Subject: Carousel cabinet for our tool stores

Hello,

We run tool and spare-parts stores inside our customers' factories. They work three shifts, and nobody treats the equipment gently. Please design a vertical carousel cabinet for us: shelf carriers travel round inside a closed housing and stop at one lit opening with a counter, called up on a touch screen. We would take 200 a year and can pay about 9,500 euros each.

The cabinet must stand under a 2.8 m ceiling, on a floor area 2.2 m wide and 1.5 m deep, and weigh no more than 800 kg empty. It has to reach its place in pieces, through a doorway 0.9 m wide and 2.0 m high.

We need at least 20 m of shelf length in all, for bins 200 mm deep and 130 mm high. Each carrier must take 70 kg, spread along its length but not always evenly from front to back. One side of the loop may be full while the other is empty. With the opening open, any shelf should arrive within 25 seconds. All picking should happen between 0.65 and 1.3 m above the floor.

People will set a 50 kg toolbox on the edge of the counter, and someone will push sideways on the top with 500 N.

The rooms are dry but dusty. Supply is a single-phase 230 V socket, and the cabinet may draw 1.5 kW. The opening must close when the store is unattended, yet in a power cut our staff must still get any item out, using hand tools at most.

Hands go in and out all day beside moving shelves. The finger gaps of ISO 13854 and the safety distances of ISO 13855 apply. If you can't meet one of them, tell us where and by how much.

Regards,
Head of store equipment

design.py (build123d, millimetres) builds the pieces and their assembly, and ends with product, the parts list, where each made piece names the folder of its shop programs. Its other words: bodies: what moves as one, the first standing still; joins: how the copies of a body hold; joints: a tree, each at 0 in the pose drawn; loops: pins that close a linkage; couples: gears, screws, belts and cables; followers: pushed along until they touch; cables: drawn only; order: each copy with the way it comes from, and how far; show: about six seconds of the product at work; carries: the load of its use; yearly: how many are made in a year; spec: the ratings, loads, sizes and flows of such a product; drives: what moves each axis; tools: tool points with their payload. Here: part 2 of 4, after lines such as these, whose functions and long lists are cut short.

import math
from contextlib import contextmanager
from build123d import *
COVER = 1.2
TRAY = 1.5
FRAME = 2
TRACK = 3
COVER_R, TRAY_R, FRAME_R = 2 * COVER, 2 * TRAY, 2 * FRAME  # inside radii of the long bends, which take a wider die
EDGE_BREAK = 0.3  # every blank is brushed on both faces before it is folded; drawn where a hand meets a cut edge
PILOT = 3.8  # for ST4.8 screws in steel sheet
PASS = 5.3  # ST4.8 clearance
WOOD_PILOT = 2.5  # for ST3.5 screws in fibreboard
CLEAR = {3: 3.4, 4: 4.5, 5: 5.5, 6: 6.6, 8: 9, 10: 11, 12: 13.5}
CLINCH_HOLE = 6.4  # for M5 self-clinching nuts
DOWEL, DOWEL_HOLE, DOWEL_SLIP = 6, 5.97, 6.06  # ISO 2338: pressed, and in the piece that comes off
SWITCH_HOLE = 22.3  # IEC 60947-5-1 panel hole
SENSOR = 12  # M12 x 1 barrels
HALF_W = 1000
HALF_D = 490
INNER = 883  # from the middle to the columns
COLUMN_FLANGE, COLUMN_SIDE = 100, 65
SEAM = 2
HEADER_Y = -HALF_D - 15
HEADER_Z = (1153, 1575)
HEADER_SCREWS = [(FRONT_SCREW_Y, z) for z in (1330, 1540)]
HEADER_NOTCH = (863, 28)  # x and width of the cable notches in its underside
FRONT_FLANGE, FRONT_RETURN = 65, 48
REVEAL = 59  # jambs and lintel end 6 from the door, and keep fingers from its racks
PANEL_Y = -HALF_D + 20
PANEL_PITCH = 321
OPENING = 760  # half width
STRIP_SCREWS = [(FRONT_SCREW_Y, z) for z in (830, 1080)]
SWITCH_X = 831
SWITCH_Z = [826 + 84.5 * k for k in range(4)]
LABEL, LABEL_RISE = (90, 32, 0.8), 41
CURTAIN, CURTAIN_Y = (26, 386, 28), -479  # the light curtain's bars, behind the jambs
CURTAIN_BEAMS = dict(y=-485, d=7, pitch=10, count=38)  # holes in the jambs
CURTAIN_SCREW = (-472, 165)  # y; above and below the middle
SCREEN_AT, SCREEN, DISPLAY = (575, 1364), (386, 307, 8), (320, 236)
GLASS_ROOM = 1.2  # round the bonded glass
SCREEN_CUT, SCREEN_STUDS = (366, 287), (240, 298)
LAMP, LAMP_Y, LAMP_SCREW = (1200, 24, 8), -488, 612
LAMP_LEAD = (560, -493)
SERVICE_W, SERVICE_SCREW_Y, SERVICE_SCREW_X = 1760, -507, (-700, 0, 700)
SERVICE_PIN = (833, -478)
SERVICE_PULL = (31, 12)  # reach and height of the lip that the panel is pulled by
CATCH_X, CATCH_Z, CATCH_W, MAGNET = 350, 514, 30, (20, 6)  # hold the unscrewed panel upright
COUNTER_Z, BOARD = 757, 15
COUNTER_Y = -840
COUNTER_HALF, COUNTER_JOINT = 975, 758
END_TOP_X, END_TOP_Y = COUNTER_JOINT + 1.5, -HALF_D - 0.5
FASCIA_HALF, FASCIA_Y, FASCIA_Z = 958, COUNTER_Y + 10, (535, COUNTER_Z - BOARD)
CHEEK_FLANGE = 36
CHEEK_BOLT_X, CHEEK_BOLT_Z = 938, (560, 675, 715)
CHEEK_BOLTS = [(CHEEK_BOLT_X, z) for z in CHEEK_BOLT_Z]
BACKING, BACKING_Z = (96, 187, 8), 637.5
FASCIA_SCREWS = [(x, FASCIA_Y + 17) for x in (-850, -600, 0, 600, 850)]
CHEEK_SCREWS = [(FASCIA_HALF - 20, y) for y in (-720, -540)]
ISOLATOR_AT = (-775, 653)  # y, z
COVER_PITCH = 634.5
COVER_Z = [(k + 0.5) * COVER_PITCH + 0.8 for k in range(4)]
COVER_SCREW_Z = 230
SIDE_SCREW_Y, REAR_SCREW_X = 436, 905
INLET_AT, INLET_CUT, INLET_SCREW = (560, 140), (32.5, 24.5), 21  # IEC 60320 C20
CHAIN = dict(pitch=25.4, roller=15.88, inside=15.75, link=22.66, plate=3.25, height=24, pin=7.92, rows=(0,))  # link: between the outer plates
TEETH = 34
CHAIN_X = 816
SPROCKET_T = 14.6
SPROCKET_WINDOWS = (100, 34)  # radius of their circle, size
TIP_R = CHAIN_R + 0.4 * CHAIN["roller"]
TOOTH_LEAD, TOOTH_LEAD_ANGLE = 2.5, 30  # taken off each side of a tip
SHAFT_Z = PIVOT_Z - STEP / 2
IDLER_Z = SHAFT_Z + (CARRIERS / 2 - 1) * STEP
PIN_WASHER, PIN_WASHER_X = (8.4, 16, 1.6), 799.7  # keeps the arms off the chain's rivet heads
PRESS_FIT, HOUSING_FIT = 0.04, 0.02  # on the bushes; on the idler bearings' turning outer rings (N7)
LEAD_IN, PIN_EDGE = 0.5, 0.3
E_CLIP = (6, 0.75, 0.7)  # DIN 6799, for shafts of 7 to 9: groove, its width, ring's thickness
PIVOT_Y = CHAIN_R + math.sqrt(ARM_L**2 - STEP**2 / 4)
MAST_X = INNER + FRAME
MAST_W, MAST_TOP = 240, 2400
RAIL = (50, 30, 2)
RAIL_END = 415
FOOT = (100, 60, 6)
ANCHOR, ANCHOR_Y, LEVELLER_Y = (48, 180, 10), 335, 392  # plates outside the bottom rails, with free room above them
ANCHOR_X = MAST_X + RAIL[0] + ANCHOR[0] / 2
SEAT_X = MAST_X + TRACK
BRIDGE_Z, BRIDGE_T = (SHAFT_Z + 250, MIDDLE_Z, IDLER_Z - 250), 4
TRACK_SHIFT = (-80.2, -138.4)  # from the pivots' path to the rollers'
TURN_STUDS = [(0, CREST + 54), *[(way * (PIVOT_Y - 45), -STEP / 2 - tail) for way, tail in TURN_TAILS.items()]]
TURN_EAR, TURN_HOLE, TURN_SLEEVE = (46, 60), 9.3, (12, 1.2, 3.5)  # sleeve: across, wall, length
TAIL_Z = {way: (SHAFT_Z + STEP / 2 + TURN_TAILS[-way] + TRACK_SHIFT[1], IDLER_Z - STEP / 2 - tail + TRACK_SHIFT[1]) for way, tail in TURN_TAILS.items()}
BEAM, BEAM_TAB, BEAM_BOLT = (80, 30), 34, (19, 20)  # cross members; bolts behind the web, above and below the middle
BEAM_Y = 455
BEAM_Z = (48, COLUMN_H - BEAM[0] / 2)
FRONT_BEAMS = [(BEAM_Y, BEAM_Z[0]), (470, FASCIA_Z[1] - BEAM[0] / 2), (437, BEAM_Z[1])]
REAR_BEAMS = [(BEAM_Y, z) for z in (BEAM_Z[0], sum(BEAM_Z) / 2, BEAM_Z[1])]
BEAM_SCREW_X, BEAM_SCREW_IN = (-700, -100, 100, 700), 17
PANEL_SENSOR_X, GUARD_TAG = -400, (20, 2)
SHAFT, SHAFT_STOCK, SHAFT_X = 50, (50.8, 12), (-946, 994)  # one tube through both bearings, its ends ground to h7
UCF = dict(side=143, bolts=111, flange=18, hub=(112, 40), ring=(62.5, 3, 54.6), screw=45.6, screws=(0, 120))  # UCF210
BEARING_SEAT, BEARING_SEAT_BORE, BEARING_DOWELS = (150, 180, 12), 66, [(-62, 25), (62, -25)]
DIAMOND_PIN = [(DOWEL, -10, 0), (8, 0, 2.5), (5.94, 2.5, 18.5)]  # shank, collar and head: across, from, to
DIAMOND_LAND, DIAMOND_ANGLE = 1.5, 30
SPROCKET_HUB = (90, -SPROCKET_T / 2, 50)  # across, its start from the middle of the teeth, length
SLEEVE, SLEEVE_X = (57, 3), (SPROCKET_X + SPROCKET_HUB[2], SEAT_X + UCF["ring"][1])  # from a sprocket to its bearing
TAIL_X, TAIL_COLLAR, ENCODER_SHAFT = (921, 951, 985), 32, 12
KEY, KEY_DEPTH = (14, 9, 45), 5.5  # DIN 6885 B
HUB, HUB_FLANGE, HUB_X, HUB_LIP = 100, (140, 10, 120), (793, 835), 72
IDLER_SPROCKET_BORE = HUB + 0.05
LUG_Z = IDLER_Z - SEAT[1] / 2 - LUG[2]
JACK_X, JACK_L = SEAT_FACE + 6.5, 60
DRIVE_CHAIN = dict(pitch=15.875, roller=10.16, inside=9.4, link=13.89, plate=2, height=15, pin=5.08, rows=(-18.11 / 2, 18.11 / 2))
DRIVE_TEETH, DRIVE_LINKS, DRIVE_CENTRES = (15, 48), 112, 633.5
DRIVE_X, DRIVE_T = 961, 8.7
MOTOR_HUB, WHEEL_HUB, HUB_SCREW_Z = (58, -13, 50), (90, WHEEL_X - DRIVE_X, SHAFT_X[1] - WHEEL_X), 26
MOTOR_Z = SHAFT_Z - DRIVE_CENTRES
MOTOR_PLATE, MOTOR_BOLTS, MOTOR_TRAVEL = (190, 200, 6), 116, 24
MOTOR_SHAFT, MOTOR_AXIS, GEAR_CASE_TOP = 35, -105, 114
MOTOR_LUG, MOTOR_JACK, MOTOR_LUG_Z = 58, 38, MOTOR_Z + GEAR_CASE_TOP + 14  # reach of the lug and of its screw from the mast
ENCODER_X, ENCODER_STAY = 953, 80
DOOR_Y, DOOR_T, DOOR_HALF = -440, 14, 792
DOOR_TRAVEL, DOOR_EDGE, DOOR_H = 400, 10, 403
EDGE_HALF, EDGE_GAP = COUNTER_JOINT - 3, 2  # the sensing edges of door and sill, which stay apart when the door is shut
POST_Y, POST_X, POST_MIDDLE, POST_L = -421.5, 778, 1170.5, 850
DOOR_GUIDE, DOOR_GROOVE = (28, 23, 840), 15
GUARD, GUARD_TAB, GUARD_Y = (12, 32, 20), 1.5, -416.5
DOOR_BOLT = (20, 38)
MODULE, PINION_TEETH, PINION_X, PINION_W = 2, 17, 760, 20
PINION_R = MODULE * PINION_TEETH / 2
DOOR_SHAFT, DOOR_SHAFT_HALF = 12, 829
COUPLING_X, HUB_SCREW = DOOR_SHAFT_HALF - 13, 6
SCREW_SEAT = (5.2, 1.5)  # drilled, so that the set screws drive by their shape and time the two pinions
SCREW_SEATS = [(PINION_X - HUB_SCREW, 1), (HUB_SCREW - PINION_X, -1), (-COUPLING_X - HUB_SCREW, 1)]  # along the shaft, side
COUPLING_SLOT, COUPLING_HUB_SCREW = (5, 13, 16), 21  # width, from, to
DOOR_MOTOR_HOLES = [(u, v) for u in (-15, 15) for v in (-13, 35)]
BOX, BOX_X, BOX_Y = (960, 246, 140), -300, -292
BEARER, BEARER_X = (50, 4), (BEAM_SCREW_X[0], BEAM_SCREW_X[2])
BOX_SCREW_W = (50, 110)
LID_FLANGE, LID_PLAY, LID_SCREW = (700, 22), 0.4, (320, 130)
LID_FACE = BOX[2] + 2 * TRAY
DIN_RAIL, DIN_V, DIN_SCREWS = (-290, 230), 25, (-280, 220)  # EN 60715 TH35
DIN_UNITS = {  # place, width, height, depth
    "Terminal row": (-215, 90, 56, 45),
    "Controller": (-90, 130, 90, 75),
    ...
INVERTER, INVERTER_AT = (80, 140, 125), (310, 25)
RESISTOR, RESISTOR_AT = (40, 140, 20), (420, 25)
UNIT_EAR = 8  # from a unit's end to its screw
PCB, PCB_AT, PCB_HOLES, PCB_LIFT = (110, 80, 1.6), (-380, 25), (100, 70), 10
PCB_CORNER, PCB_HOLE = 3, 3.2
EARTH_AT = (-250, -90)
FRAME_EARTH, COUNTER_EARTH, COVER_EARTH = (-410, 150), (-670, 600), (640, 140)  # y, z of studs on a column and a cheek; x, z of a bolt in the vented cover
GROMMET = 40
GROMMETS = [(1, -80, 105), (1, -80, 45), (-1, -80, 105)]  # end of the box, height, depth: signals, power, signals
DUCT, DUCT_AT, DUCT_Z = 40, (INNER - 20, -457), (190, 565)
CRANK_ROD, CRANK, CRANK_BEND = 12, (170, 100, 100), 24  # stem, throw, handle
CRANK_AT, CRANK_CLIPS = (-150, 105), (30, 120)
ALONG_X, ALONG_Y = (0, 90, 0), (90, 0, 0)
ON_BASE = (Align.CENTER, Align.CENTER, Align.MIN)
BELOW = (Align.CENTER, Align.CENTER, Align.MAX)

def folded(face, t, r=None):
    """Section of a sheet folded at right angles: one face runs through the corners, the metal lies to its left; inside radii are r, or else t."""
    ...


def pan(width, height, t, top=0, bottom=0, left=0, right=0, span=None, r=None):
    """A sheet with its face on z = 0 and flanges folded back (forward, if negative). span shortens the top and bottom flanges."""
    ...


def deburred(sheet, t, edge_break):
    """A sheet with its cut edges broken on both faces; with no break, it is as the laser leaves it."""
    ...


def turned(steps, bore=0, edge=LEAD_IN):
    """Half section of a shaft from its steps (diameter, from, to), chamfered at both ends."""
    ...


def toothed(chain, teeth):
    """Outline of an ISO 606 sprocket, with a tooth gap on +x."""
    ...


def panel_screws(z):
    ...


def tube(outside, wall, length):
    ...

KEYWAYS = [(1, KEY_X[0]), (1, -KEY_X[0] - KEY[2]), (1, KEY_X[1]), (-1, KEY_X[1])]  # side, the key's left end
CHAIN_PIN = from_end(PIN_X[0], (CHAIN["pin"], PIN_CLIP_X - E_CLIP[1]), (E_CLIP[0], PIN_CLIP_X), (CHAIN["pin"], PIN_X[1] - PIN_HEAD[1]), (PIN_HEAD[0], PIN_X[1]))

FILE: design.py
def make_door_shaft():
    with BuildPart() as shaft:
        Cylinder(DOOR_SHAFT / 2, 2 * DOOR_SHAFT_HALF)
        with Locations(*[(0, side * DOOR_SHAFT / 2, z) for z, side in SCREW_SEATS]):
            Cylinder(SCREW_SEAT[0] / 2, 2 * SCREW_SEAT[1], rotation=ALONG_Y, mode=Mode.SUBTRACT)
    return shaft.part


# Cladding; panels have their face on z = 0


def make_upper_panel():
    with BuildPart() as panel:
        add(pan(2 * INNER, PANEL_PITCH - SEAM, COVER, 14, 14, 28, 28, r=COVER_R))
        with BuildSketch(Plane.YZ):
            with Locations(*[(z, PANEL_Y - y) for y, z in panel_screws(0)]):
                Circle(CLINCH_HOLE / 2)
        extrude(amount=INNER, both=True, mode=Mode.SUBTRACT)
    return panel.part


def make_header():
    height, middle = HEADER_Z[1] - HEADER_Z[0], sum(HEADER_Z) / 2
    with BuildPart() as header:
        add(pan(2 * INNER, height, COVER, FRONT_RETURN, REVEAL, FRONT_FLANGE, FRONT_FLANGE, r=COVER_R))
        with Locations((SCREEN_AT[0], SCREEN_AT[1] - middle)):
            Box(*SCREEN_CUT, 2 * COVER, mode=Mode.SUBTRACT)
            with GridLocations(*SCREEN_STUDS, 2, 2):
                Hole(CLEAR[4] / 2)
        with BuildSketch(Plane.YZ):
            with Locations(*[(z - middle, HEADER_Y - y) for y, z in HEADER_SCREWS]):
                Circle(CLINCH_HOLE / 2)
        extrude(amount=INNER, both=True, mode=Mode.SUBTRACT)
        with BuildSketch(Plane.XZ.offset(height / 2)):
            with Locations((-LAMP_SCREW, HEADER_Y - LAMP_Y), (LAMP_SCREW, HEADER_Y - LAMP_Y)):
                Circle(PILOT / 2)
            with Locations((LAMP_LEAD[0], HEADER_Y - LAMP_LEAD[1])):
                Circle(4)
            with Locations((-HEADER_NOTCH[0], -FRONT_RETURN), (HEADER_NOTCH[0], -FRONT_RETURN)):
                RectangleRounded(HEADER_NOTCH[1], 2 * (FRONT_RETURN - 12), 6)  # cable notches
            with Locations((-INNER, -REVEAL), (INNER, -REVEAL)):
                RectangleRounded(2 * (INNER - OPENING), 2 * (REVEAL - FRONT_RETURN), 3)  # round the racks and the door's guides
        extrude(amount=-COVER, mode=Mode.SUBTRACT)
    return header.part


STRIP_Z = (COUNTER_Z + 0.5, HEADER_Z[0] - 1.5)


def strip(switch_heights):
    """The right switch strip; its inner flange is the jamb of the opening."""
    width, x, z = INNER - OPENING, (INNER + OPENING) / 2, sum(STRIP_Z) / 2
    with BuildPart() as panel:
        add(pan(width, STRIP_Z[1] - STRIP_Z[0], COVER, 12, 12, REVEAL, FRONT_FLANGE))
        with Locations(*[(SWITCH_X - x, height - z) for height in switch_heights]):
            Hole(SWITCH_HOLE / 2)
        with BuildSketch(Plane.YZ):
            with Locations(*[(height - z, HEADER_Y - y) for y, height in STRIP_SCREWS]):
                Circle(CLINCH_HOLE / 2)
        extrude(amount=width, mode=Mode.SUBTRACT)
        with BuildSketch(Plane.YZ):
            with Locations((0, HEADER_Y - CURTAIN_BEAMS["y"])), GridLocations(CURTAIN_BEAMS["pitch"], 0, CURTAIN_BEAMS["count"], 1):
                Circle(CURTAIN_BEAMS["d"] / 2)
            with Locations((0, HEADER_Y - CURTAIN_SCREW[0])), GridLocations(2 * CURTAIN_SCREW[1], 0, 2, 1):
                Circle(CLEAR[4] / 2)
        extrude(amount=-width, mode=Mode.SUBTRACT)
    return panel.part


def make_right_strip(edge_break=EDGE_BREAK):
    return deburred(strip(SWITCH_Z), COVER, edge_break)


def make_left_strip(edge_break=EDGE_BREAK):
    return deburred(mirror(strip(SWITCH_Z[1:3]), Plane.YZ), COVER, edge_break)


SERVICE_Z = (FOOT[2], FASCIA_Z[0] - COVER)


def make_service_panel(edge_break=EDGE_BREAK):
    """Stands on two pins, leans on two magnets and is screwed to the underside of the counter; its top flange ends in a lip to pull it by."""
    top, (reach, lip) = (SERVICE_Z[1] - SERVICE_Z[0]) / 2, SERVICE_PULL
    with BuildPart() as panel:
        add(pan(SERVICE_W, 2 * top, COVER, -20, 22, 12, 12, r=COVER_R))
        extrude(Plane.YZ * folded([(top - lip, reach), (top, reach), (top, 15)], COVER, COVER_R), SERVICE_W / 2 - COVER_R - 1.5 * COVER, both=True)
        with BuildSketch(Plane.XZ):
            with Locations(*[(x, -HALF_D - SERVICE_SCREW_Y) for x in SERVICE_SCREW_X]):
                Circle(CLEAR[6] / 2)  # M5
            with Locations(*[(side * SERVICE_PIN[0], -HALF_D - SERVICE_PIN[1]) for side in (-1, 1)]):
                Circle(4)
        extrude(amount=SERVICE_Z[1], both=True, mode=Mode.SUBTRACT)
    return deburred(panel.part, COVER, edge_break)


def lapped_cover(screw_x, edge, flange, span):
    """A cover that lies on two columns, with a flange at the top and the bottom between them."""
    with BuildPart() as cover:
        add(pan(2 * (screw_x + edge), COVER_PITCH - 1, COVER, top=flange, bottom=flange, span=span, r=COVER_R))
        with GridLocations(2 * screw_x, 2 * COVER_SCREW_Z, 2, 2):
            Hole(PASS / 2)
    return cover.part


def make_side_cover(edge_break=EDGE_BREAK):
    return deburred(lapped_cover(SIDE_SCREW_Y, 29, 15, 2 * (HALF_D - COLUMN_SIDE) - 6), COVER, edge_break)


def make_rear_cover(edge_break=EDGE_BREAK, between=2 * INNER):
    return deburred(lapped_cover(REAR_SCREW_X, 11, 22, between - 6), COVER, edge_break)


def make_vented_cover(edge_break=EDGE_BREAK):
    """The lowest rear cover, with air slots for the motor, the mains inlet and its earth bolt."""
    with BuildPart() as cover:
        add(make_rear_cover(edge_break=0, between=2 * (INNER - FOOT[0])))
        with BuildSketch():
            with Locations((0, -120)):
                with GridLocations(110, 20, 8, 6):
                    SlotOverall(80, 6)
            with Locations((-INLET_AT[0], INLET_AT[1] - COVER_Z[0])):
                Rectangle(*INLET_CUT)
                with GridLocations(2 * INLET_SCREW, 0, 2, 1):
                    Circle(1.4)
            with Locations((-COVER_EARTH[0], COVER_EARTH[1] - COVER_Z[0])):
                Circle(CLEAR[8] / 2)
        extrude(amount=-COVER, mode=Mode.SUBTRACT)
    return deburred(cover.part, COVER, edge_break)


ROOF_SCREWS = [(x, way * (beams[-1][0] - BEAM_SCREW_IN)) for x in BEAM_SCREW_X[2:] for way, beams in ((-1, FRONT_BEAMS), (1, REAR_BEAMS))]


def make_roof(edge_break=EDGE_BREAK):
    """The right half; the left one is the same, turned round, so it has the screw holes of both."""
    quarter = [(INNER, -PANEL_Y), (INNER, HALF_D), (HALF_W, HALF_D)]
    edge = 0.5 + 2.5 * COVER  # relieved past the bend
    with BuildPart() as roof:
        with BuildSketch():
            Polygon((edge, PANEL_Y), *[(x, -y) for x, y in quarter], *reversed(quarter), (edge, -PANEL_Y), align=None)
        extrude(amount=-COVER)
        extrude(Plane.XZ * folded([(20, 0), (0.5, 0), (0.5, -20)], COVER), 400, both=True)
        with Locations(*[(x, way * y) for x, y in ROOF_SCREWS for way in (-1, 1)]):
            Hole(PASS / 2)
    return deburred(roof.part, COVER, edge_break)


# Counter


def make_fascia(edge_break=EDGE_BREAK):
    """Front and underside of the counter; the origin is the middle of its lower front edge."""
    height, depth = FASCIA_Z[1] - FASCIA_Z[0], -HALF_D - FASCIA_Y - 2
    screws = [(x, y - FASCIA_Y) for x, y in FASCIA_SCREWS]
    with BuildPart() as fascia:
        extrude(Plane.YZ * folded([(0, height - COVER_R - 1.5 * COVER), (0, 0), (depth, 0)], COVER, COVER_R), FASCIA_HALF, both=True)
        extrude(Plane.YZ * folded([(30, height), (0, height), (0, height - 20)], COVER, COVER_R), FASCIA_HALF - CHEEK_FLANGE - 2, both=True)
        with Locations(*[(x, y, height) for x, y in screws]):
            Hole(2, 2 * COVER)
        with BuildSketch():
            with Locations(*screws, *[(side * x, y - FASCIA_Y) for x, y in CHEEK_SCREWS for side in (-1, 1)]):
                Circle(7)  # for the screwdriver
            with Locations(*[(x, SERVICE_SCREW_Y - FASCIA_Y) for x in SERVICE_SCREW_X]):
                Circle(CLINCH_HOLE / 2)
        extrude(amount=COVER, mode=Mode.SUBTRACT)
    return deburred(fascia.part, COVER, edge_break)


CATCH_Y = COVER - HALF_D + MAGNET[1]


def make_catch_bracket():
    """Reaches from the counter's underside over the service panel; its origin is the back of the magnet."""
    top = FASCIA_Z[0] + COVER - CATCH_Z
    with BuildPart() as bracket:
        extrude(Plane.YZ * folded([(-35, top), (0, top), (0, -14)], FRAME), CATCH_W / 2, both=True)
        Cylinder(CLEAR[4] / 2, 3 * FRAME, rotation=ALONG_Y, mode=Mode.SUBTRACT)
    return bracket.part


CHEEK_Y, CHEEK_Z = (FASCIA_Y + COVER, -HALF_D), (FASCIA_Z[0] + COVER, FASCIA_Z[1])


def cheek(isolator):
    """The right bracket of the counter, which closes its end."""
    depth, height, y, z = CHEEK_Y[1] - CHEEK_Y[0], CHEEK_Z[1] - CHEEK_Z[0], sum(CHEEK_Y) / 2, sum(CHEEK_Z) / 2
    screws = [(at - y, x - FASCIA_HALF) for x, at in CHEEK_SCREWS]
    with BuildPart() as bracket:
        add(pan(depth, height, FRAME, CHEEK_FLANGE, CHEEK_FLANGE, CHEEK_FLANGE, CHEEK_FLANGE))
        with BuildSketch(Plane.YZ):
            with Locations(*[(at - z, x - FASCIA_HALF) for x, at in CHEEK_BOLTS]):
                Circle(CLEAR[8] / 2)
        extrude(amount=depth, mode=Mode.SUBTRACT)
        for d, way in ((4, -1), (14, 1)):  # screws above, the screwdriver below
            with BuildSketch(Plane.XZ):
                with Locations(*screws):
                    Circle(d / 2)
            extrude(amount=way * height, mode=Mode.SUBTRACT)
        if isolator:
            with Locations((ISOLATOR_AT[0] - y, ISOLATOR_AT[1] - z)):
                Hole(SWITCH_HOLE / 2)
    return bracket.part


def make_right_cheek():
    return cheek(isolator=True)


def make_left_cheek():
    return mirror(cheek(isolator=False), Plane.YZ)


SILL_SCREWS = [(x, BEAM_SCREW_IN - FRONT_BEAMS[1][0]) for x in BEAM_SCREW_X]
TOP_PILOT_DEPTH = 12.5


def top_screws(x0, x1):
    return [(x, y - COUNTER_Y) for x, y in FASCIA_SCREWS + CHEEK_SCREWS + SILL_SCREWS if x0 < x < x1]


def counter_top(x0, x1, back):
    """A length of the top, with its origin under the middle of the counter's front edge."""
    with BuildPart() as top:
        with Locations((x0, 0)):
            Box(x1 - x0, back - COUNTER_Y, BOARD, align=Align.MIN)
        with Locations(*top_screws(x0, x1)):
            Cylinder(WOOD_PILOT / 2, TOP_PILOT_DEPTH, align=ON_BASE, mode=Mode.SUBTRACT)
    return top.part


def make_middle_top():
    return counter_top(-COUNTER_JOINT, COUNTER_JOINT, DOOR_Y)


def make_right_top():
    return counter_top(END_TOP_X, COUNTER_HALF, END_TOP_Y)


def make_left_top():
    return mirror(make_right_top(), Plane.YZ)


# Electrical box and hand crank


def ears(size, at):
    return [(at[0], at[1] + way * (size[1] / 2 + UNIT_EAR)) for way in (-1, 1)]


PCB_POSTS = [(PCB_AT[0] + a * PCB_HOLES[0] / 2, PCB_AT[1] + b * PCB_HOLES[1] / 2) for a in (-1, 1) for b in (-1, 1)]
CLIP_SCREWS = [(CRANK_AT[0] + u, CRANK_AT[1] - 18) for u in CRANK_CLIPS]
LID_SCREWS = [(side * LID_SCREW[0], LID_SCREW[1]) for side in (-1, 1)]


def make_electrical_box(edge_break=EDGE_BREAK):
    """z = 0 is the inside of its back wall."""
    with BuildPart() as box:
        add(pan(*BOX[:2], TRAY, -BOX[2], -BOX[2], -BOX[2], -BOX[2]))
        with Locations(*[(u, DIN_V) for u in DIN_SCREWS], *ears(INVERTER, INVERTER_AT), *ears(RESISTOR, RESISTOR_AT)):
            Hole(PILOT / 2)
        with Locations(*PCB_POSTS):
            Hole(CLEAR[3] / 2)
        with Locations(EARTH_AT):
            Hole(CLEAR[6] / 2)
        with Locations(*[(end * BOX[0] / 2, v, w) for end, v, w in GROMMETS]):
            Cylinder(GROMMET / 2, 4 * TRAY, rotation=ALONG_X, mode=Mode.SUBTRACT)
        with Locations(*[(x - BOX_X, -BOX[1] / 2, w) for x in BEARER_X for w in BOX_SCREW_W]):
            Cylinder(CLEAR[5] / 2, 4 * TRAY, rotation=ALONG_Y, mode=Mode.SUBTRACT)
        with Locations(*[(u, BOX[1] / 2, w) for u, w in CLIP_SCREWS + LID_SCREWS]):
            Cylinder(PILOT / 2, 4 * TRAY, rotation=ALONG_Y, mode=Mode.SUBTRACT)
    return deburred(box.part, TRAY, edge_break)


def make_box_lid(edge_break=EDGE_BREAK):
    """Hooks under the electrical box and is screwed to its top; the slots air the inverter and the braking resistor."""
    height = BOX[1] + 4 * TRAY + LID_PLAY
    with BuildPart() as lid:
        add(pan(BOX[0] + 2 * TRAY, height, TRAY, top=LID_FLANGE[1], bottom=LID_FLANGE[1], span=LID_FLANGE[0]))
        with BuildSketch():
            with Locations(((INVERTER_AT[0] + RESISTOR_AT[0]) / 2 - 10, 0)), GridLocations(0, 160, 1, 2), GridLocations(70, 12, 3, 4):
                SlotOverall(55, 4)
        extrude(amount=-TRAY, mode=Mode.SUBTRACT)
        with Locations(*[(u, height / 2, w - LID_FACE) for u, w in LID_SCREWS]):
            Cylinder(PASS / 2, 4 * TRAY, rotation=ALONG_Y, mode=Mode.SUBTRACT)
    return deburred(lid.part, TRAY, edge_break)


BEARER_SCREW_Y = BEAM_Y - BEAM_SCREW_IN


def make_bearer(edge_break=EDGE_BREAK):
    with BuildPart() as bearer:
        with BuildSketch():
            RectangleRounded(BEARER[0], 2 * BEARER_SCREW_Y + 24, 5)
            with GridLocations(0, 2 * BEARER_SCREW_Y, 1, 2):
                Circle(PASS / 2, mode=Mode.SUBTRACT)
            with Locations(*[(0, BOX_Y - w) for w in BOX_SCREW_W]):
                Circle(2.5, mode=Mode.SUBTRACT)  # M5
        extrude(amount=BEARER[1])
    return deburred(bearer.part, BEARER[1], edge_break)


def make_relay_board():
    """Reverses the door's motor, cuts it off in a stall and switches the lamp."""
    with BuildPart() as board:
        with BuildSketch():
            RectangleRounded(*PCB[:2], PCB_CORNER)
            with GridLocations(*PCB_HOLES, 2, 2):
                Circle(PCB_HOLE / 2, mode=Mode.SUBTRACT)
        extrude(amount=PCB[2])
    return board.part


def make_crank():
    """Turns the motor by hand when the power is off."""
    with BuildPart() as crank:
        with BuildLine():
            FilletPolyline((0, 0), (CRANK[0], 0), (CRANK[0], CRANK[1]), (CRANK[0] + CRANK[2], CRANK[1]), radius=CRANK_BEND)
        with BuildSketch(Plane.YZ):
            Circle(CRANK_ROD / 2)
        sweep()
    return crank.part


CRANK_SOCKET = (16, 2, 40)  # square tube, wall, length


def make_crank_socket():
    with BuildPart() as socket:
        with BuildSketch(Plane.YZ):
            Rectangle(CRANK_SOCKET[0], CRANK_SOCKET[0])
            Rectangle(CRANK_SOCKET[0] - 2 * CRANK_SOCKET[1], CRANK_SOCKET[0] - 2 * CRANK_SOCKET[1], mode=Mode.SUBTRACT)
        extrude(amount=-CRANK_SOCKET[2])
    return socket.part


# Bought parts

FLANGE_HEAD = {6: (10, 6.6, 14.2), 8: (13, 8.1, 18), 10: (15, 9.2, 22.3), 12: (16, 11.5, 26.6), 14: (18, 12.8, 30.5)}  # DIN 6921: flats, height, flange


def make_flange_bolt(d, length):
    flats, height, flange = FLANGE_HEAD[d]
    with BuildPart() as bolt:
        Cylinder(flange / 2, 0.15 * d, align=ON_BASE)
        with BuildSketch():
            RegularPolygon(flats / 2, 6, major_radius=False)
        extrude(amount=height)
        Cylinder(d / 2, length, align=BELOW)
    return bolt.part


def make_nut(d, flats, height, flange=0):
    with BuildPart() as nut:
        with BuildSketch():
            RegularPolygon(flats / 2, 6, major_radius=False)
        extrude(amount=height)
        if flange:
            Cylinder(flange / 2, 0.15 * d, align=ON_BASE)
        Hole(d / 2)
    return nut.part


def make_hexagon_bolt(d, length, flats, height):
    with BuildPart() as bolt:
        with BuildSketch():
            RegularPolygon(flats / 2, 6, major_radius=False)
        extrude(amount=height)
        Cylinder(d / 2, length, align=BELOW)
    return bolt.part


def make_pan_screw(d, length, pointed=True):
    head, height, tip = 1.9 * d, 0.8 * d, 0.8 * d * pointed
    with BuildPart() as screw:
        with BuildSketch(Plane.XZ):
            Polygon((0, -length), (d / 2 - tip / 2, -length), (d / 2, tip - length + 0.2), (d / 2, 0), (head / 2, 0), (head / 2, 0.6 * height), (head / 3, height), (0, height), align=None)
        revolve(axis=Axis.Z)
        with BuildSketch(Plane.XY.offset(height)):
            Rectangle(d, 0.2 * d)
            Rectangle(0.2 * d, d)
        extrude(amount=-height / 2, mode=Mode.SUBTRACT)
    return screw.part


def make_set_screw(d, length):
    with BuildPart() as screw:
        Cylinder(d / 2, length, align=BELOW)
        with BuildSketch():
            RegularPolygon(d / 4, 6, major_radius=False)
        extrude(amount=-0.5 * d, mode=Mode.SUBTRACT)
    return screw.part


def make_weld_stud():
    """ISO 13918 PT, M8 x 16."""
    with BuildPart() as stud:
        Cylinder(4.5, 1, align=ON_BASE)
        Cylinder(4, 16, align=ON_BASE)
    return stud.part


def make_clinch_nut():
    with BuildPart() as nut:
        Cylinder(4.35, 2, align=ON_BASE)
        Cylinder(CLINCH_HOLE / 2, 0.9, align=BELOW)
        Hole(2.5)  # M5
    return nut.part


def make_dowel(length):
    with BuildPart() as dowel:
        revolve(turned([(DOWEL, 0, length)]), Axis.Z)
    return dowel.part


def make_diamond_pin():
    """Its lands, on y, clock a bearing housing about its dowel; along x the flats leave its hole 0.2 each way. Its collar lies between seat and housing."""
    across, start, end = DIAMOND_PIN[-1]
    corner = Vector(DIAMOND_LAND / 2, math.sqrt(across**2 - DIAMOND_LAND**2) / 2)
    with BuildPart() as pin:
        revolve(turned(DIAMOND_PIN), Axis.Z)
        with BuildSketch(Plane.XY.offset(start)):
            with Locations(Location(corner, DIAMOND_ANGLE)):
                Rectangle(DOWEL, 2 * DOWEL, align=(Align.MIN, Align.CENTER))
            mirror(about=Plane.XZ)
            mirror(about=Plane.YZ)
        extrude(amount=end - start, mode=Mode.SUBTRACT)
    return pin.part


def make_circlip(inside, outside, thick):
    with BuildPart() as clip:
        with BuildSketch():
            Circle(outside / 2)
            Circle(inside / 2, mode=Mode.SUBTRACT)
            Rectangle(inside / 4, outside, align=(Align.CENTER, Align.MAX), mode=Mode.SUBTRACT)
        extrude(amount=thick)
    return clip.part


def make_e_clip():
    with BuildPart() as clip:
        with BuildSketch():
            Circle(E_CLIP[0])
            Circle(E_CLIP[0] / 2, mode=Mode.SUBTRACT)
            Rectangle(E_CLIP[0], 5.2, align=(Align.MIN, Align.CENTER), mode=Mode.SUBTRACT)
        extrude(amount=E_CLIP[2])
    return clip.part


def make_washer():
    bore, outside, thick = PIN_WASHER
    return tube(outside, (outside - bore) / 2, thick)


def make_bush(bore, outside, length, flange, thick):
    """z = 0 is the underside of its flange; it is sold oversize, for an H7 hole."""
    with BuildPart() as bush:
        Cylinder(flange / 2, thick, align=BELOW)
        Cylinder((outside + PRESS_FIT) / 2, length - thick, align=ON_BASE)
        Hole(bore / 2 + 0.02)
    return bush.part


def make_ring(inside, outside, width):
    with BuildPart() as ring:
        revolve(turned([(outside, 0, width)], inside, edge=0.8), Axis.Z)
    return ring.part


def make_key():
    with BuildPart() as key:
        Box(KEY[1], KEY[0], KEY[2], align=(Align.MIN, Align.CENTER, Align.MIN))
    return key.part


def make_chain(chain, pins, open_pins=()):
    """A closed roller chain about z = 0; its extended pins are pieces of their own."""
    pitch, rows = chain["pitch"], [(0, 0, z) for z in chain["rows"]]
    half = max(chain["rows"]) + chain["link"] / 2 + chain["plate"]
    heads = 0 if open_pins else 1.5
    with BuildPart() as inner:
        with BuildSketch(*[Plane.XY.offset(z) for z in chain["rows"]]):
            SlotCenterToCenter(pitch, chain["height"] - 1)
        extrude(amount=chain["link"] / 2, both=True)
        with Locations(*rows):
            Box(3 * pitch, pitch, chain["inside"], mode=Mode.SUBTRACT)
            with GridLocations(pitch, 0, 2, 1):
                Cylinder(chain["roller"] / 2, chain["inside"])
    with BuildPart() as outer:
        with BuildSketch():
            SlotCenterToCenter(pitch, chain["height"] - 1)
        extrude(amount=half, both=True)
        with GridLocations(pitch, 0, 2, 1):
            Cylinder(chain["pin"] / 2, 2 * (half + heads))
        with Locations(*rows):
            Box(3 * pitch, pitch, chain["link"], mode=Mode.SUBTRACT)
    links = [inner.part, outer.part]
    solids = []
    for n, (a, b) in enumerate(zip(pins, pins[1:] + pins[:1])):
        link = links[n % 2].moved(Location((a + b) / 2, math.degrees(math.atan2(b.Y - a.Y, b.X - a.X))))
        for pin in {n, (n + 1) % len(pins)} & set(open_pins):
            link -= Pos(pins[pin]) * Cylinder(chain["pin"] / 2 + 0.01, 4 * pitch)
        solids += link.solids()
    return Part(Compound(solids).wrapped)


def make_chain_pin():
    with BuildPart() as pin:
        revolve(turned(CHAIN_PIN, edge=PIN_EDGE), Axis.Z)
    return pin.part


def tooth_leads():
    """Section of the two bevels that lead the teeth in between the chain's plates."""
    run = TOOTH_LEAD / math.tan(math.radians(TOOTH_LEAD_ANGLE))
    with BuildSketch(Plane.XZ) as bevels:
        Polygon((TIP_R - run, 0), (TIP_R + run, 0), (TIP_R + run, 2 * TOOTH_LEAD), align=None)
        Polygon((TIP_R - run, SPROCKET_T), (TIP_R + run, SPROCKET_T - 2 * TOOTH_LEAD), (TIP_R + run, SPROCKET_T), align=None)
    return bevels.sketch


def load_wheel():
    """The plate of a load sprocket, with its teeth and windows."""
    with BuildPart() as wheel:
        extrude(toothed(CHAIN, TEETH), SPROCKET_T, dir=(0, 0, 1))
        revolve(tooth_leads(), Axis.Z, mode=Mode.SUBTRACT)
        with PolarLocations(SPROCKET_WINDOWS[0], 6, 30):
            Hole(SPROCKET_WINDOWS[1] / 2)
    return wheel.part


def hubbed(wheel, bore, hub, keyway, keys=1):
    """Gives a wheel its hub and finished bore, with a keyway (width, depth) on +x and a set screw over each key."""
    across, start, length = hub
    with BuildPart() as sprocket:
        add(wheel)
        with Locations((0, 0, start)):
            Cylinder(across / 2, length, align=ON_BASE)
        Hole(bore / 2)
        chamfer([edge for edge in sprocket.edges().filter_by(GeomType.CIRCLE) if abs(edge.radius - bore / 2) < 0.01], 1)
        with PolarLocations(0, keys):
            Box(bore / 2 + keyway[1], keyway[0], 3 * length, align=(Align.MIN, Align.CENTER, Align.CENTER), mode=Mode.SUBTRACT)
            with Locations((across / 2, 0, HUB_SCREW_Z)):
                Cylinder(4, across - bore, rotation=ALONG_X, mode=Mode.SUBTRACT)  # M8
    return sprocket.part


HUB_KEYWAY, MOTOR_KEYWAY = (KEY[0], 3.8), (10, 3.3)  # DIN 6885


def make_drive_sprocket():
    return hubbed(load_wheel().moved(Pos(0, 0, -SPROCKET_T / 2)), SHAFT, SPROCKET_HUB, HUB_KEYWAY)


def make_idler_sprocket():
    with BuildPart() as sprocket:
        add(load_wheel())
        Hole(IDLER_SPROCKET_BORE / 2)
        with PolarLocations(HUB_FLANGE[2] / 2, 6):
            Hole(CLEAR[8] / 2)
    return sprocket.part


def duplex_wheel(teeth, turn=0):
    with BuildPart() as wheel:
        for z in DRIVE_CHAIN["rows"]:
            extrude(Location((0, 0, z), turn) * toothed(DRIVE_CHAIN, teeth), DRIVE_T / 2, both=True)
        Cylinder(DRIVE_CHAIN["pitch"] / 2 / math.sin(math.pi / teeth) - 10, 2 * max(DRIVE_CHAIN["rows"]))
        if teeth > 30:
            with PolarLocations(78, 6, 30):
                Hole(24)
    return wheel.part


def make_motor_sprocket():
    return hubbed(duplex_wheel(DRIVE_TEETH[0]), MOTOR_SHAFT, MOTOR_HUB, MOTOR_KEYWAY)


def make_chain_wheel():
    """Two keys share the torque: 80 MPa on their flanks at the worst imbalance."""
    return hubbed(duplex_wheel(DRIVE_TEETH[1], WHEEL_TURN), SHAFT, WHEEL_HUB, HUB_KEYWAY, keys=2)


def make_bearing_housing():
    with BuildPart() as housing:
        with BuildSketch():
            RectangleRounded(UCF["side"], UCF["side"], 14)
        extrude(amount=UCF["flange"])
        Cylinder(UCF["hub"][0] / 2, UCF["hub"][1], align=ON_BASE)
        with Locations((0, -UCF["hub"][0] / 2, 26)):
            Cylinder(3, 16, rotation=ALONG_Y)  # grease nipple
        Hole(UCF["ring"][0] / 2 + 0.05)
        with GridLocations(UCF["bolts"], UCF["bolts"], 2, 2):
            Hole(8)
        with Locations(*BEARING_DOWELS):
            Hole(DOWEL_SLIP / 2)
    return housing.part

def make_bearing_insert():
    with BuildPart() as insert:
        revolve(turned([UCF["ring"]], SHAFT), Axis.Z)
        with Locations(*[Rot(0, 0, angle) * Pos(SHAFT / 2, 0, UCF["screw"]) for angle in UCF["screws"]]):
            Cylinder(5, SHAFT / 2, rotation=ALONG_X, mode=Mode.SUBTRACT)  # M10
    return insert.part


def make_gear_case():
    """z = 0 is its flange; the motor lies along -x."""
    with BuildPart() as case:
        Cylinder(100, 16, align=BELOW)
        Cylinder(60, 30, align=BELOW)
        with BuildSketch(Plane.XY.offset(-28)):
            with Locations((0, 12)):
                RectangleRounded(160, 204, 45)
        extrude(amount=-134)
        with Locations((-80, 0, MOTOR_AXIS)):
            Cylinder(70, 20, rotation=ALONG_X)
        with Locations((0, GEAR_CASE_TOP, MOTOR_AXIS)):
            Cylinder(9, 16, rotation=ALONG_Y)  # breather
        Cylinder(MOTOR_SHAFT / 2 + 0.05, 120, align=BELOW, mode=Mode.SUBTRACT)
        with GridLocations(MOTOR_BOLTS, MOTOR_BOLTS, 2, 2):
            Cylinder(5, 20, align=BELOW, mode=Mode.SUBTRACT)  # M10
    return case.part


def make_motor():
    """Frame 90 with its terminal box, in the gear case's place."""
    with BuildPart() as motor:
        with BuildSketch(Plane.YZ.offset(-90)):
            with Locations((0, MOTOR_AXIS)):
                Circle(76)
                with PolarLocations(78, 24):
                    Rectangle(16, 3)
        extrude(amount=-190)
        with Locations((-170, 0, MOTOR_AXIS - 70)):
            Box(100, 100, 60, align=BELOW)
    return motor.part


def make_brake():
    """Brake and fan under their cowl, with the release lever and the square for the crank."""
    with BuildPart() as brake:
        with Locations((-342, 0, MOTOR_AXIS)):
            Cylinder(86, 124, rotation=ALONG_X)
        fillet(brake.edges().group_by(Axis.X)[0], 10)
        with Locations((-412, 0, MOTOR_AXIS)):
            Box(24, 11.8, 11.8)
        with Locations((-310, 105, MOTOR_AXIS)):
            Cylinder(5, 50, rotation=ALONG_Y)
    return brake.part


def make_gear_shaft():
    with BuildPart() as shaft:
        revolve(turned([(MOTOR_SHAFT, -119, DRIVE_X - MOTOR_HUB[1] - MAST_X)], edge=1), Axis.Z)
        with BuildSketch(Plane.YZ):
            with Locations((0, DRIVE_X - MAST_X - 14)):
                SlotOverall(50, MOTOR_KEYWAY[0], rotation=90)
        extrude(amount=MOTOR_SHAFT / 2 + 3)
    return shaft.part


def make_encoder():
    with BuildPart() as encoder:
        with Locations((0, 0, 6)):
            Cylinder(29, 26, align=ON_BASE)
        with BuildSketch(Plane.XY.offset(5)):
            with Locations((0, ENCODER_STAY / 2 + 12)):
                SlotCenterToCenter(ENCODER_STAY - 24, 14, rotation=90)
        extrude(amount=1.2)
        Hole(10.05)
        with Locations((0, ENCODER_STAY)):
            Hole(CLEAR[5] / 2)
    return encoder.part


def make_standoff(d, flats, length, stud=0):
    with BuildPart() as post:
        with BuildSketch():
            RegularPolygon(flats / 2, 6, major_radius=False)
        extrude(amount=length)
        if stud:
            Cylinder(d / 2, stud, align=BELOW)
        with Locations((0, 0, length)):
            Cylinder(d / 2, min(length, 12), align=BELOW, mode=Mode.SUBTRACT)
    return post.part


def make_pinion():
    """Module 2, with a tooth on +x and its hub toward -z."""
    base = PINION_R * math.cos(math.radians(20))

    def flank(radius):
        pressure = math.acos(min(base / radius, 1))
        return Vector(radius, 0).rotate(Axis.Z, 90 / PINION_TEETH + math.degrees(math.tan(math.radians(20)) - math.radians(20) - math.tan(pressure) + pressure))

    root, *curve = (flank(r) for r in (PINION_R - 1.25 * MODULE, base, PINION_R + 0.3, PINION_R + MODULE))
    with BuildLine() as tooth:
        for way in (-1, 1):
            Line(*[(p.X, way * p.Y) for p in (root, curve[0])])
            ThreePointArc(*[(p.X, way * p.Y) for p in curve])
        Line(curve[-1], (curve[-1].X, -curve[-1].Y))
        Line(root, Vector(root.X, -root.Y).rotate(Axis.Z, 360 / PINION_TEETH))
    with BuildPart() as pinion:
        extrude(Face(Wire([edge.rotate(Axis.Z, 360 * k / PINION_TEETH) for k in range(PINION_TEETH) for edge in tooth.edges()])), PINION_W, dir=(0, 0, 1))
        Cylinder(13, 12, align=BELOW)
        Hole(DOOR_SHAFT / 2 + 0.01)
        with Locations((0, 10, -HUB_SCREW)):
            Cylinder(2.5, 10, rotation=ALONG_Y, mode=Mode.SUBTRACT)  # M5
    return pinion.part


def make_coupling():
    """The half on the door shaft. Its one-way clutch lets the motor lift and lower the door, but not push it down; a hand can lift it at any time."""
    width, start, end = COUPLING_SLOT
    with BuildPart() as coupling:
        Cylinder(15, end, align=ON_BASE)
        Cylinder(DOOR_SHAFT / 2 + 0.01, DOOR_SHAFT_HALF - COUPLING_X, align=ON_BASE, mode=Mode.SUBTRACT)
        Hole(4.5)
        with Locations((0, 0, start)):
            Box(30, width + 0.04, end, align=ON_BASE, mode=Mode.SUBTRACT)
        with Locations((0, 9, HUB_SCREW)):
            Cylinder(2.5, 14, rotation=ALONG_Y, mode=Mode.SUBTRACT)  # M5
    return coupling.part


def make_coupling_hub():
    """The half on the motor, with the sliding disc's tongue."""
    width, start, end = COUPLING_SLOT
    with BuildPart() as hub:
        with Locations((0, 0, end)):
            Cylinder(13, 10, align=ON_BASE)
            Box(21, width, end - start - 0.3, align=BELOW)
        Hole(4.01)
        with Locations((0, 9, COUPLING_HUB_SCREW)):
            Cylinder(2.5, 14, rotation=ALONG_Y, mode=Mode.SUBTRACT)  # M5
    return hub.part


def make_door_motor():
    """A worm gearmotor; z = 0 is its mounting face."""
    with BuildPart() as motor:
        with BuildSketch():
            with Locations((0, 11)):
                RectangleRounded(40, 58, 4)
        extrude(amount=33)
        with Locations((0, 75, 16.5)):
            Cylinder(16.5, 70, rotation=ALONG_Y)
        Cylinder(4.05, 25, align=ON_BASE, mode=Mode.SUBTRACT)
        with Locations(*DOOR_MOTOR_HOLES):
            Cylinder(2, 8, align=ON_BASE, mode=Mode.SUBTRACT)  # M4
    return motor.part


def make_door_motor_shaft():
    with BuildPart() as shaft:
        revolve(turned([(8, -15, 24)]), Axis.Z)
        with Locations((0, 4, -15)):
            Box(8, 2, 12, align=ON_BASE, mode=Mode.SUBTRACT)  # flat
    return shaft.part


def make_door_edge():
    with BuildPart() as edge:
        Box(2 * EDGE_HALF, DOOR_T - 3, DOOR_EDGE, align=ON_BASE)
        fillet(edge.edges().filter_by(Axis.X).group_by(Axis.Z)[0], 4)
    return edge.part


def make_sill_edge():
    with BuildPart() as edge:
        Box(2 * EDGE_HALF, DOOR_T, BOARD - EDGE_GAP, align=(Align.CENTER, Align.MIN, Align.MIN))
        fillet(edge.edges().filter_by(Axis.X).group_by(Axis.Y)[-1], 4)
    return edge.part


BOLT_NOSE = DOOR_GUIDE[0] - DOOR_GROOVE - 0.5


def make_door_bolt():
    """z = 0 is its shoulder."""
    with BuildPart() as bolt:
        Cylinder(DOOR_BOLT[0] / 2, DOOR_BOLT[1], align=ON_BASE)
        Cylinder(SENSOR / 2, BOLT_NOSE, align=BELOW)
    return bolt.part


SENSOR_L = 45


def make_proximity_switch():
    with BuildPart() as sensor:
        Cylinder(SENSOR / 2, SENSOR_L, align=ON_BASE)
    return sensor.part


def make_panel_magnet():
    with BuildPart() as magnet:
        Cylinder(MAGNET[0] / 2, MAGNET[1], align=ON_BASE)
        Cylinder(2, 8, align=BELOW)  # M4
    return magnet.part


def make_guard_tag():
    with BuildPart() as tag:
        Cylinder(GUARD_TAG[0] / 2, GUARD_TAG[1], align=ON_BASE)
    return tag.part


GUARD_REACH, GUARD_LENS = 6, GUARD_Y - POST_Y - FRAME


def make_light_guard():
    """Its tab lies on the back of a door post, under a screw of the guide; its body stays behind the post, a finger's gap from the carriers' lips."""
    with BuildPart() as eye:
        with Locations((GUARD_REACH, 0)):
            Box(GUARD_REACH + 8, 20, GUARD_TAB, align=(Align.MAX, Align.CENTER, Align.MIN))
        with Locations((GUARD_REACH, 0, GUARD_LENS - 3)):
            Box(*GUARD, align=(Align.MIN, Align.CENTER, Align.MIN))
        with Locations((GUARD_REACH + GUARD[0], 0, GUARD_LENS)):
            Cylinder(2, 1, rotation=ALONG_X)  # lens
        Hole(PASS / 2)
    return eye.part


CURTAIN_TAPS = [(CURTAIN_SCREW[0] - CURTAIN_Y, way * CURTAIN_SCREW[1]) for way in (-1, 1)]


def make_light_curtain():
    """Sender or receiver; z = 0 is the face with its window."""
    with BuildPart() as bar:
        Box(*CURTAIN, align=ON_BASE)
        fillet(bar.edges().filter_by(Axis.Y).group_by(Axis.Z)[-1], 3)
        with Locations((CURTAIN_BEAMS["y"] - CURTAIN_Y, 0)):
            Box(CURTAIN_BEAMS["d"] + 2, CURTAIN_BEAMS["pitch"] * CURTAIN_BEAMS["count"], 2, mode=Mode.SUBTRACT)
        with Locations(*CURTAIN_TAPS):
            Cylinder(2, 11, align=ON_BASE, mode=Mode.SUBTRACT)  # M4
    return bar.part


def make_operator(kind):
    """The head of a 22 mm control; z = 0 is the panel's face."""
    with BuildPart() as head:
        Cylinder(11, 14, align=BELOW)
        if kind == "isolator":
            Box(48, 48, 8, align=ON_BASE)
            Box(12, 40, 16, align=ON_BASE)
        else:
            Cylinder(15, 9, align=ON_BASE)
        if kind == "selector":
            Cylinder(11.5, 13, align=ON_BASE)
            Box(8, 28, 25, rotation=(0, 0, -35), align=ON_BASE)
        if kind in ("button", "lamp"):
            Cylinder(12, 15, align=ON_BASE)
        if kind == "stop":
            Cylinder(11, 22, align=ON_BASE)
            with Locations((0, 0, 20)):
                Cylinder(20, 14, align=ON_BASE)
        fillet(head.edges().group_by(Axis.Z)[-1], 5 if kind in ("stop", "lamp") else 2)
    return head.part


BLOCK, SWITCH_BODY = (30, 40, 42), (43, 43, 50)


def make_contact_block(size):
    """Ring nut and contacts; z = 0 is the panel's back."""
    with BuildPart() as block:
        Cylinder(14.5, 8, align=BELOW)
        with Locations((0, 0, -8)):
            Box(size[0], size[1], size[2] - 8, align=BELOW)
        Cylinder(11, 15, align=BELOW, mode=Mode.SUBTRACT)
        with Locations((0, 0, -size[2])):
            with GridLocations(18, 26, 2, 2):
                Cylinder(3, 6, mode=Mode.SUBTRACT)  # terminal screws
    return block.part


def make_label():
    with BuildPart() as label:
        Box(*LABEL, align=ON_BASE)
    return label.part


SCREEN_BACK = 42


def make_screen():
    with BuildPart() as screen:
        with BuildSketch():
            RectangleRounded(*SCREEN[:2], 14)
        extrude(amount=SCREEN[2])
        fillet(screen.edges().group_by(Axis.Z)[-1], 2)
        Box(SCREEN_CUT[0] - 1, SCREEN_CUT[1] - 1, SCREEN_BACK, align=BELOW)
        with GridLocations(*SCREEN_STUDS, 2, 2):
            Cylinder(2, 8, align=BELOW)  # M4
        with Locations((0, 0, SCREEN[2])):
            Box(DISPLAY[0] + 2 * GLASS_ROOM, DISPLAY[1] + 2 * GLASS_ROOM, 3, align=BELOW, mode=Mode.SUBTRACT)
    return screen.part


def make_display():
    with BuildPart() as glass:
        Box(*DISPLAY, 2, align=ON_BASE)
    return glass.part


def make_lamp():
    with BuildPart() as lamp:
        Box(*LAMP, align=ON_BASE)
        fillet(lamp.edges().filter_by(Axis.X).group_by(Axis.Z)[-1], 5)
        Box(2 * LAMP_SCREW + 16, LAMP[1] - 6, 1.5, align=ON_BASE)
        with GridLocations(2 * LAMP_SCREW, 0, 2, 1):
            Hole(PASS / 2)
    return lamp.part


def make_din_rail():
    with BuildPart() as hat:
        with BuildSketch(Plane.YZ.offset(DIN_RAIL[0])):
            Polygon((-13.5, 0), (13.5, 0), (13.5, 6.5), (17.5, 6.5), (17.5, 7.5), (12.5, 7.5), (12.5, 1), (-12.5, 1), (-12.5, 7.5), (-17.5, 7.5), (-17.5, 6.5), (-13.5, 6.5), align=None)
        extrude(amount=DIN_RAIL[1] - DIN_RAIL[0])
        with Locations(*[(u, 0) for u in DIN_SCREWS]):
            Hole(PASS / 2)
    return hat.part


def make_din_unit(name):
    """A housing with terminal ledges, whose foot hooks behind the rail's flanges."""
    _, width, height, depth = DIN_UNITS[name]
    with BuildPart() as unit:
        with BuildSketch(Plane.YZ):
            with Locations((0, 3)):
                Rectangle(height, 0.75 * depth, align=(Align.CENTER, Align.MIN))
                Rectangle(0.6 * height, depth, align=(Align.CENTER, Align.MIN))
            Rectangle(32, 15, mode=Mode.SUBTRACT)
            with Locations((0, 7)):
                Rectangle(35, 1, mode=Mode.SUBTRACT)
        extrude(amount=width / 2, both=True)
        with Locations((0, 0, 3 + 0.75 * depth)):
            with GridLocations(9, 0.8 * height, min(int(width / 9), 12), 2):
                Box(4, 4, 6, mode=Mode.SUBTRACT)  # terminal screws
    return unit.part


def make_finned_unit(size):
    """Inverter or braking resistor, with a fixing ear at each end."""
    with BuildPart() as unit:
        Box(*size, align=ON_BASE)
        Box(size[0] / 2, size[1] + 4 * UNIT_EAR, 2, align=ON_BASE)
        with Locations((-size[0] / 2, 0, size[2] / 4), (size[0] / 2, 0, size[2] / 4)):
            Box(6, size[1], size[2] / 4, mode=Mode.SUBTRACT)
        with Locations(*ears(size, (0, 0))):
            Hole(PASS / 2)
    return unit.part


def make_grommet():
    with BuildPart() as grommet:
        revolve(turned([(GROMMET + 3, -3, 0), (GROMMET, 0, TRAY), (GROMMET + 3, TRAY, TRAY + 3)], GROMMET - 8, edge=1), Axis.Z)
    return grommet.part


def make_duct():
    with BuildPart() as duct:
        with BuildSketch():
            Rectangle(DUCT, DUCT)
            Rectangle(DUCT - 3, DUCT - 3, mode=Mode.SUBTRACT)
        extrude(amount=DUCT_Z[1] - DUCT_Z[0])
    return duct.part


RING_T, RING_REACH = 0.8, 24


def make_ring_terminal():
    """For an M8 stud; the wire leaves toward +y."""
    with BuildPart() as terminal:
        with BuildSketch():
            Circle(7)
            Rectangle(5, RING_REACH, align=(Align.CENTER, Align.MIN))
            Circle(4.2, mode=Mode.SUBTRACT)
        extrude(amount=RING_T)
        with Locations((0, RING_REACH - 6, 2.8)):
            Cylinder(2.8, 12, rotation=ALONG_Y)
    return terminal.part


CABLE_CLIP_AXIS = 5


def make_cable_clip():
    with BuildPart() as clip:
        Box(19, 19, 2, align=ON_BASE)
        with Locations((0, 0, CABLE_CLIP_AXIS)):
            Cylinder(4, 8, rotation=ALONG_Y)
            Cylinder(2.3, 8, rotation=ALONG_Y, mode=Mode.SUBTRACT)
    return clip.part


def make_inlet():
    with BuildPart() as inlet:
        with BuildSketch():
            RectangleRounded(2 * INLET_SCREW + 11, 32, 5)
        extrude(amount=3)
        Box(INLET_CUT[0] - 0.5, INLET_CUT[1] - 0.5, 26, align=BELOW)
        Box(28.5, 20.5, 36, mode=Mode.SUBTRACT)
        with Locations((-6.5, -3, -10), (6.5, -3, -10), (0, 5, -10)):
            Box(5, 2, 17)
        with GridLocations(2 * INLET_SCREW, 0, 2, 1):
            Hole(1.9)
    return inlet.part


CLIP_AXIS = 10


def make_crank_clip():
    with BuildPart() as clip:
        with BuildSketch(Plane.YZ):
            with Locations((0, CLIP_AXIS)):
                Circle(CRANK_ROD / 2 + 1.5)
            with Locations((10, 1.5)):
                Rectangle(30, 3)
            with Locations((0, CLIP_AXIS)):
                Circle(CRANK_ROD / 2, mode=Mode.SUBTRACT)
                Rectangle(CRANK_ROD - 1.2, CRANK_ROD, align=(Align.CENTER, Align.MIN), mode=Mode.SUBTRACT)
        extrude(amount=7, both=True)
        with Locations((0, 18)):
            Hole(PASS / 2)
    return clip.part


# Assembly: each copy with its place, its body and its joins, in the order in which it goes in.
# Seams are MIG welded in jigs, and stitched on thin sheet; studs are welded by capacitor discharge. Set screws go in with threadlocker.

PLACES, BODIES, JOINS, ORDER = {}, {"frame": []}, [], []
SIDES = {1: "right", -1: "left"}
FLIP = Rot(0, 180, 0)


def outward(side, x, u=0, z=0, turn=0):
    """A place on the right (1) or left (-1) with z pointing outward; the left is the right, turned round the cabinet's middle."""
    return Location(Plane((side * x, side * u, z), x_dir=(0, side, 0), z_dir=(side, 0, 0))) * Rot(0, 0, turn)


def inward(side, x, u=0, z=0, turn=0):
    return outward(side, x, u, z, turn) * FLIP


def front(x, y, z):
    return Pos(x, y, z) * Rot(90, 0, 0)


def rear(x, y, z):
    return front(x, y, z) * FLIP


def under(x, y, z):
    return Pos(x, y, z) * FLIP


def lying(side, x, y, z):
    """A flat piece on the right, or turned round on the left."""
    return Pos(side * x, y, z) * Rot(0, 0, 90 - 90 * side)


def square(spacing):
    return [Pos(a * spacing / 2, b * spacing / 2) for a in (-1, 1) for b in (-1, 1)]


def hexagon(circle):
    return [Rot(0, 0, 60 * k) * Pos(circle / 2, 0) for k in range(6)]


def heading(vector):
    return math.degrees(math.atan2(vector.Y, vector.X))


def add_copies(name, places, body="frame"):
    known = PLACES.setdefault(name, [])
    copies = [f"{name}-{len(known) + k + 1}" for k in range(len(places))]
    known += places
    BODIES.setdefault(body, []).extend(copies)
    return copies


def join(firsts, seconds, how):
    JOINS.extend([first, second, how] for first in firsts for second in seconds)


def put(name, *places, way=None, travel=60, after=(), body="frame", to=(), by="weld", **step):
    """Copies come in from `way`, or else along their own z (from below, if the travel is negative), `after` moves across, and are joined `to` others."""
    copies, steps = add_copies(name, list(places), body), {}
    for copy, place in zip(copies, places):
        own = Plane(place).z_dir * math.copysign(1, travel)
        steps.setdefault(tuple(round(c, 4) + 0 for c in way or own), []).append(copy)
    for come, some in steps.items():
        straight = {"path": [[c * abs(travel) for c in come], *map(list, after)]} if after else {"from": list(come), "travel": abs(travel)}
        ORDER.append({"put": some, **(step or straight)})
    join(copies, to, by)
    return copies


def put_unit(parts, way, travel=60):
    """The parts (name, place, body) of a bought unit go in together."""
    copies = [add_copies(name, [place], body)[0] for name, place, body in parts]
    ORDER.append({"put": copies, "from": list(way), "travel": travel})
    return copies


@contextmanager
def group(name, way=(0, 0, 1), travel=100, **step):
    """What is put inside the block is built aside, and then goes in as one."""
    start = len(ORDER)
    yield
    ORDER[start:] = [{"group": name, "steps": ORDER[start:]}, {"put": [f"@{name}"], **(step or {"from": list(way), "travel": travel})}]


UP, DOWN, FRONT, REAR = (0, 0, 1), (0, 0, -1), (0, -1, 0), (0, 1, 0)


FRAME_STUD, COUNTER_STUD = inward(1, INNER, *FRAME_EARTH, 180), inward(1, FASCIA_HALF - FRAME, *COUNTER_EARTH)
EARTH_LUGS = [FRAME_STUD * Pos(0, 0, 1), COUNTER_STUD * Pos(0, 0, 1), front(COVER_EARTH[0], HALF_D, COVER_EARTH[1])]


def earth_lug(place):
    """A ring terminal and its nut, on a spot that is masked for coating."""
    put("Ring terminal", place, travel=20)
    put("Nut M8", place * Pos(0, 0, RING_T), travel=20)


def jack(name, tip, lock):
    """A jack screw that stands on `tip`, with its lock nut at `lock` from there."""
    with group(name, tuple(round(c) for c in Plane(tip).z_dir), 60):
        put("Jack screw", tip * Pos(0, 0, JACK_L))
        put("Jack nut", tip * Pos(0, 0, lock), travel=-60)


def side_frame(side):
    out, inside = (side, 0, 0), (-side, 0, 0)
    rail_x = MAST_X + RAIL[0] / 2
    mast = put("Mast", inward(side, MAST_X))
    rails = put("Long rail", outward(side, rail_x, 0, RAIL[1] / 2), outward(side, rail_x, 0, MAST_TOP + RAIL[1] / 2), to=mast)
    stays = {}
    for end, name in ((-1, "Front"), (1, "Rear")):
        stays[end] = put("Short rail", *[outward(side, rail_x, side * end * (RAIL_END + MAST_W / 2) / 2, z) for z in TAIL_Z[side * end]], to=mast)
        corner = put(f"{name} {SIDES[side]} column", Pos(side * INNER, end * HALF_D) * Rot(0, 0, 90 + 90 * end), way=(0, end, 0), to=rails + stays[end])
        if end < 0:
            put("Backing", rear(side * CHEEK_BOLT_X, FRAME - HALF_D, BACKING_Z), to=corner)
        put("Foot", Pos(side * (INNER - FOOT[0] / 2), end * (HALF_D - FOOT[1] / 2)) * Rot(0, 0, 90 + 90 * end), way=inside, to=corner)
        put("Anchor plate", Pos(side * ANCHOR_X, end * LEVELLER_Y) * Rot(0, 0, 90 - 90 * end), to=rails[:1] + corner)
        put("Straight track", outward(side, MAST_X, TRACK_SHIFT[0] + side * end * PIVOT_Y, sum(TAIL_Z[side * end]) / 2, 90 - 90 * side * end), way=inside, to=stays[end])
    idler_seat = put("Seat", outward(side, SEAT_X, 0, IDLER_Z), to=mast)
    seat = outward(side, MAST_X - BEARING_SEAT[2], 0, SHAFT_Z)
    backing = put("Bearing seat", seat, way=inside, to=mast)
    put("Jack lug", lying(side, SEAT_X, 0, LUG_Z), way=out, to=mast + idler_seat)
    if side > 0:
        put("Motor plate", outward(side, SEAT_X, 0, MOTOR_Z), to=mast)
        put("Motor lug", Pos(MAST_X, 0, MOTOR_LUG_Z) * Rot(0, 0, 180), way=inside, to=mast)
    turns = [outward(side, MAST_X - TRACK, TRACK_SHIFT[0], z + TRACK_SHIFT[1], turn) for z, turn in ((SHAFT_Z, 180), (IDLER_Z, 0))]
    for level, place in enumerate(turns):
        crown, *tails = [place * under(u, v, TRACK) for u, v in TURN_STUDS]
        put("Weld stud", crown, to=mast)
        for stud in tails:
            put("Weld stud", stud, to=[stays[math.copysign(1, stud.position.Y)][level]])
    put("Bridge", *[lying(side, MAST_X, 0, z) for z in BRIDGE_Z], way=inside, travel=100, to=mast)
    if side > 0:
        put("Weld stud", FRAME_STUD, to=["Front right column-1"])
        earth_lug(EARTH_LUGS[0])
    dowel, diamond = BEARING_DOWELS
    put("Bearing dowel", seat * Pos(*dowel, 1), to=backing, by="press")
    put("Diamond pin", seat * Pos(*diamond, BEARING_SEAT[2]) * Rot(0, 0, heading(Vector(diamond) - Vector(dowel))), to=backing, by="press")
    for place, name in zip(turns, ("Turn plate", "Upper turn plate")):
        with group(f"{SIDES[side]} {name.lower()}", inside, 120):
            plate = put(name, place)
            put("Inner guide", place, way=inside, to=plate)
            put("Outer guide", place, way=inside, to=plate)
        studs, grip = [place * under(u, v, TRACK) for u, v in TURN_STUDS], TRACK
        if name == "Upper turn plate":
            put("Turn sleeve", *studs, travel=20)
            grip = TURN_SLEEVE[2]
        put("Nut M8", *[stud * Pos(0, 0, grip) for stud in studs], travel=20)
    for end, name in ((-1, "front"), (1, "rear")):
        jack(f"{name} {SIDES[side]} levelling screw", Pos(side * ANCHOR_X, end * LEVELLER_Y), ANCHOR[2])


def main_bearing(side):
    seat = outward(side, SEAT_X, 0, SHAFT_Z)
    put_unit([("Bearing housing", seat, "frame"), ("Bearing insert", seat, "drive shaft")], (side, 0, 0), 120)
    put("Bolt M14x35", *[seat * Pos(0, 0, UCF["flange"]) * at for at in square(UCF["bolts"])], travel=40)


def cross_member(end, y, z):
    face = (front if end < 0 else rear)(0, end * y, z)
    put("Cross member", face, travel=120)
    for side in SIDES:
        at = [(side * end * (y - BEAM_BOLT[0]), z + way * BEAM_BOLT[1]) for way in (-1, 1)]
        put("Bolt M8x16", *[inward(side, INNER - FRAME, *p) for p in at], travel=150, after=[(0, -60 * end, 0), (0, 0, 100 if z == BEAM_Z[0] else -100)])
        put("Nut M8", *[outward(side, MAST_X, *p) for p in at], travel=20)


RADIAL_X, RADIAL_Y = Rot(0, 90, 0), Rot(-90, 0, 0)
DRIVE_SHAFT = outward(1, 0, 0, SHAFT_Z)


def key(side, start):
    put("Key", DRIVE_SHAFT * Rot(0, 0, 90 - 90 * side) * Pos(SHAFT / 2 - KEY_DEPTH, 0, start), way=(0, side, 0), travel=20, body="drive shaft")


def key_screw(hub):
    put("Set screw M8x16", hub * Pos(SHAFT / 2 - KEY_DEPTH + KEY[1] + 16, 0, HUB_SCREW_Z) * RADIAL_X, travel=20, body="drive shaft")


# The drive shaft goes into the right frame's bearing, and the left frame is pushed on over its other end.
with group("right side frame", (1, 0, 0)):
    side_frame(1)
main_bearing(1)
with group("drive shaft", (-1, 0, 0), 150):
    shaft = put("Torque tube", DRIVE_SHAFT, body="drive shaft")
    for side, keyway in zip(SIDES, KEYWAYS):
        sprocket = outward(side, CHAIN_X, 0, SHAFT_Z, 90 - 90 * side)
        key(*keyway)
        put("Drive sprocket", sprocket, travel=200, body="drive shaft")
        key_screw(sprocket)
        put("Shaft sleeve", outward(side, SLEEVE_X[0], 0, SHAFT_Z), travel=150, body="drive shaft")
    put("Tail stub", outward(-1, TAIL_X[0], 0, SHAFT_Z), body="drive shaft", to=shaft, by="glue")
with group("left side frame", (-1, 0, 0), 200):
    side_frame(-1)
main_bearing(-1)
for y, z in REAR_BEAMS:
    cross_member(1, y, z)
for y, z in FRONT_BEAMS[::2]:
    cross_member(-1, y, z)
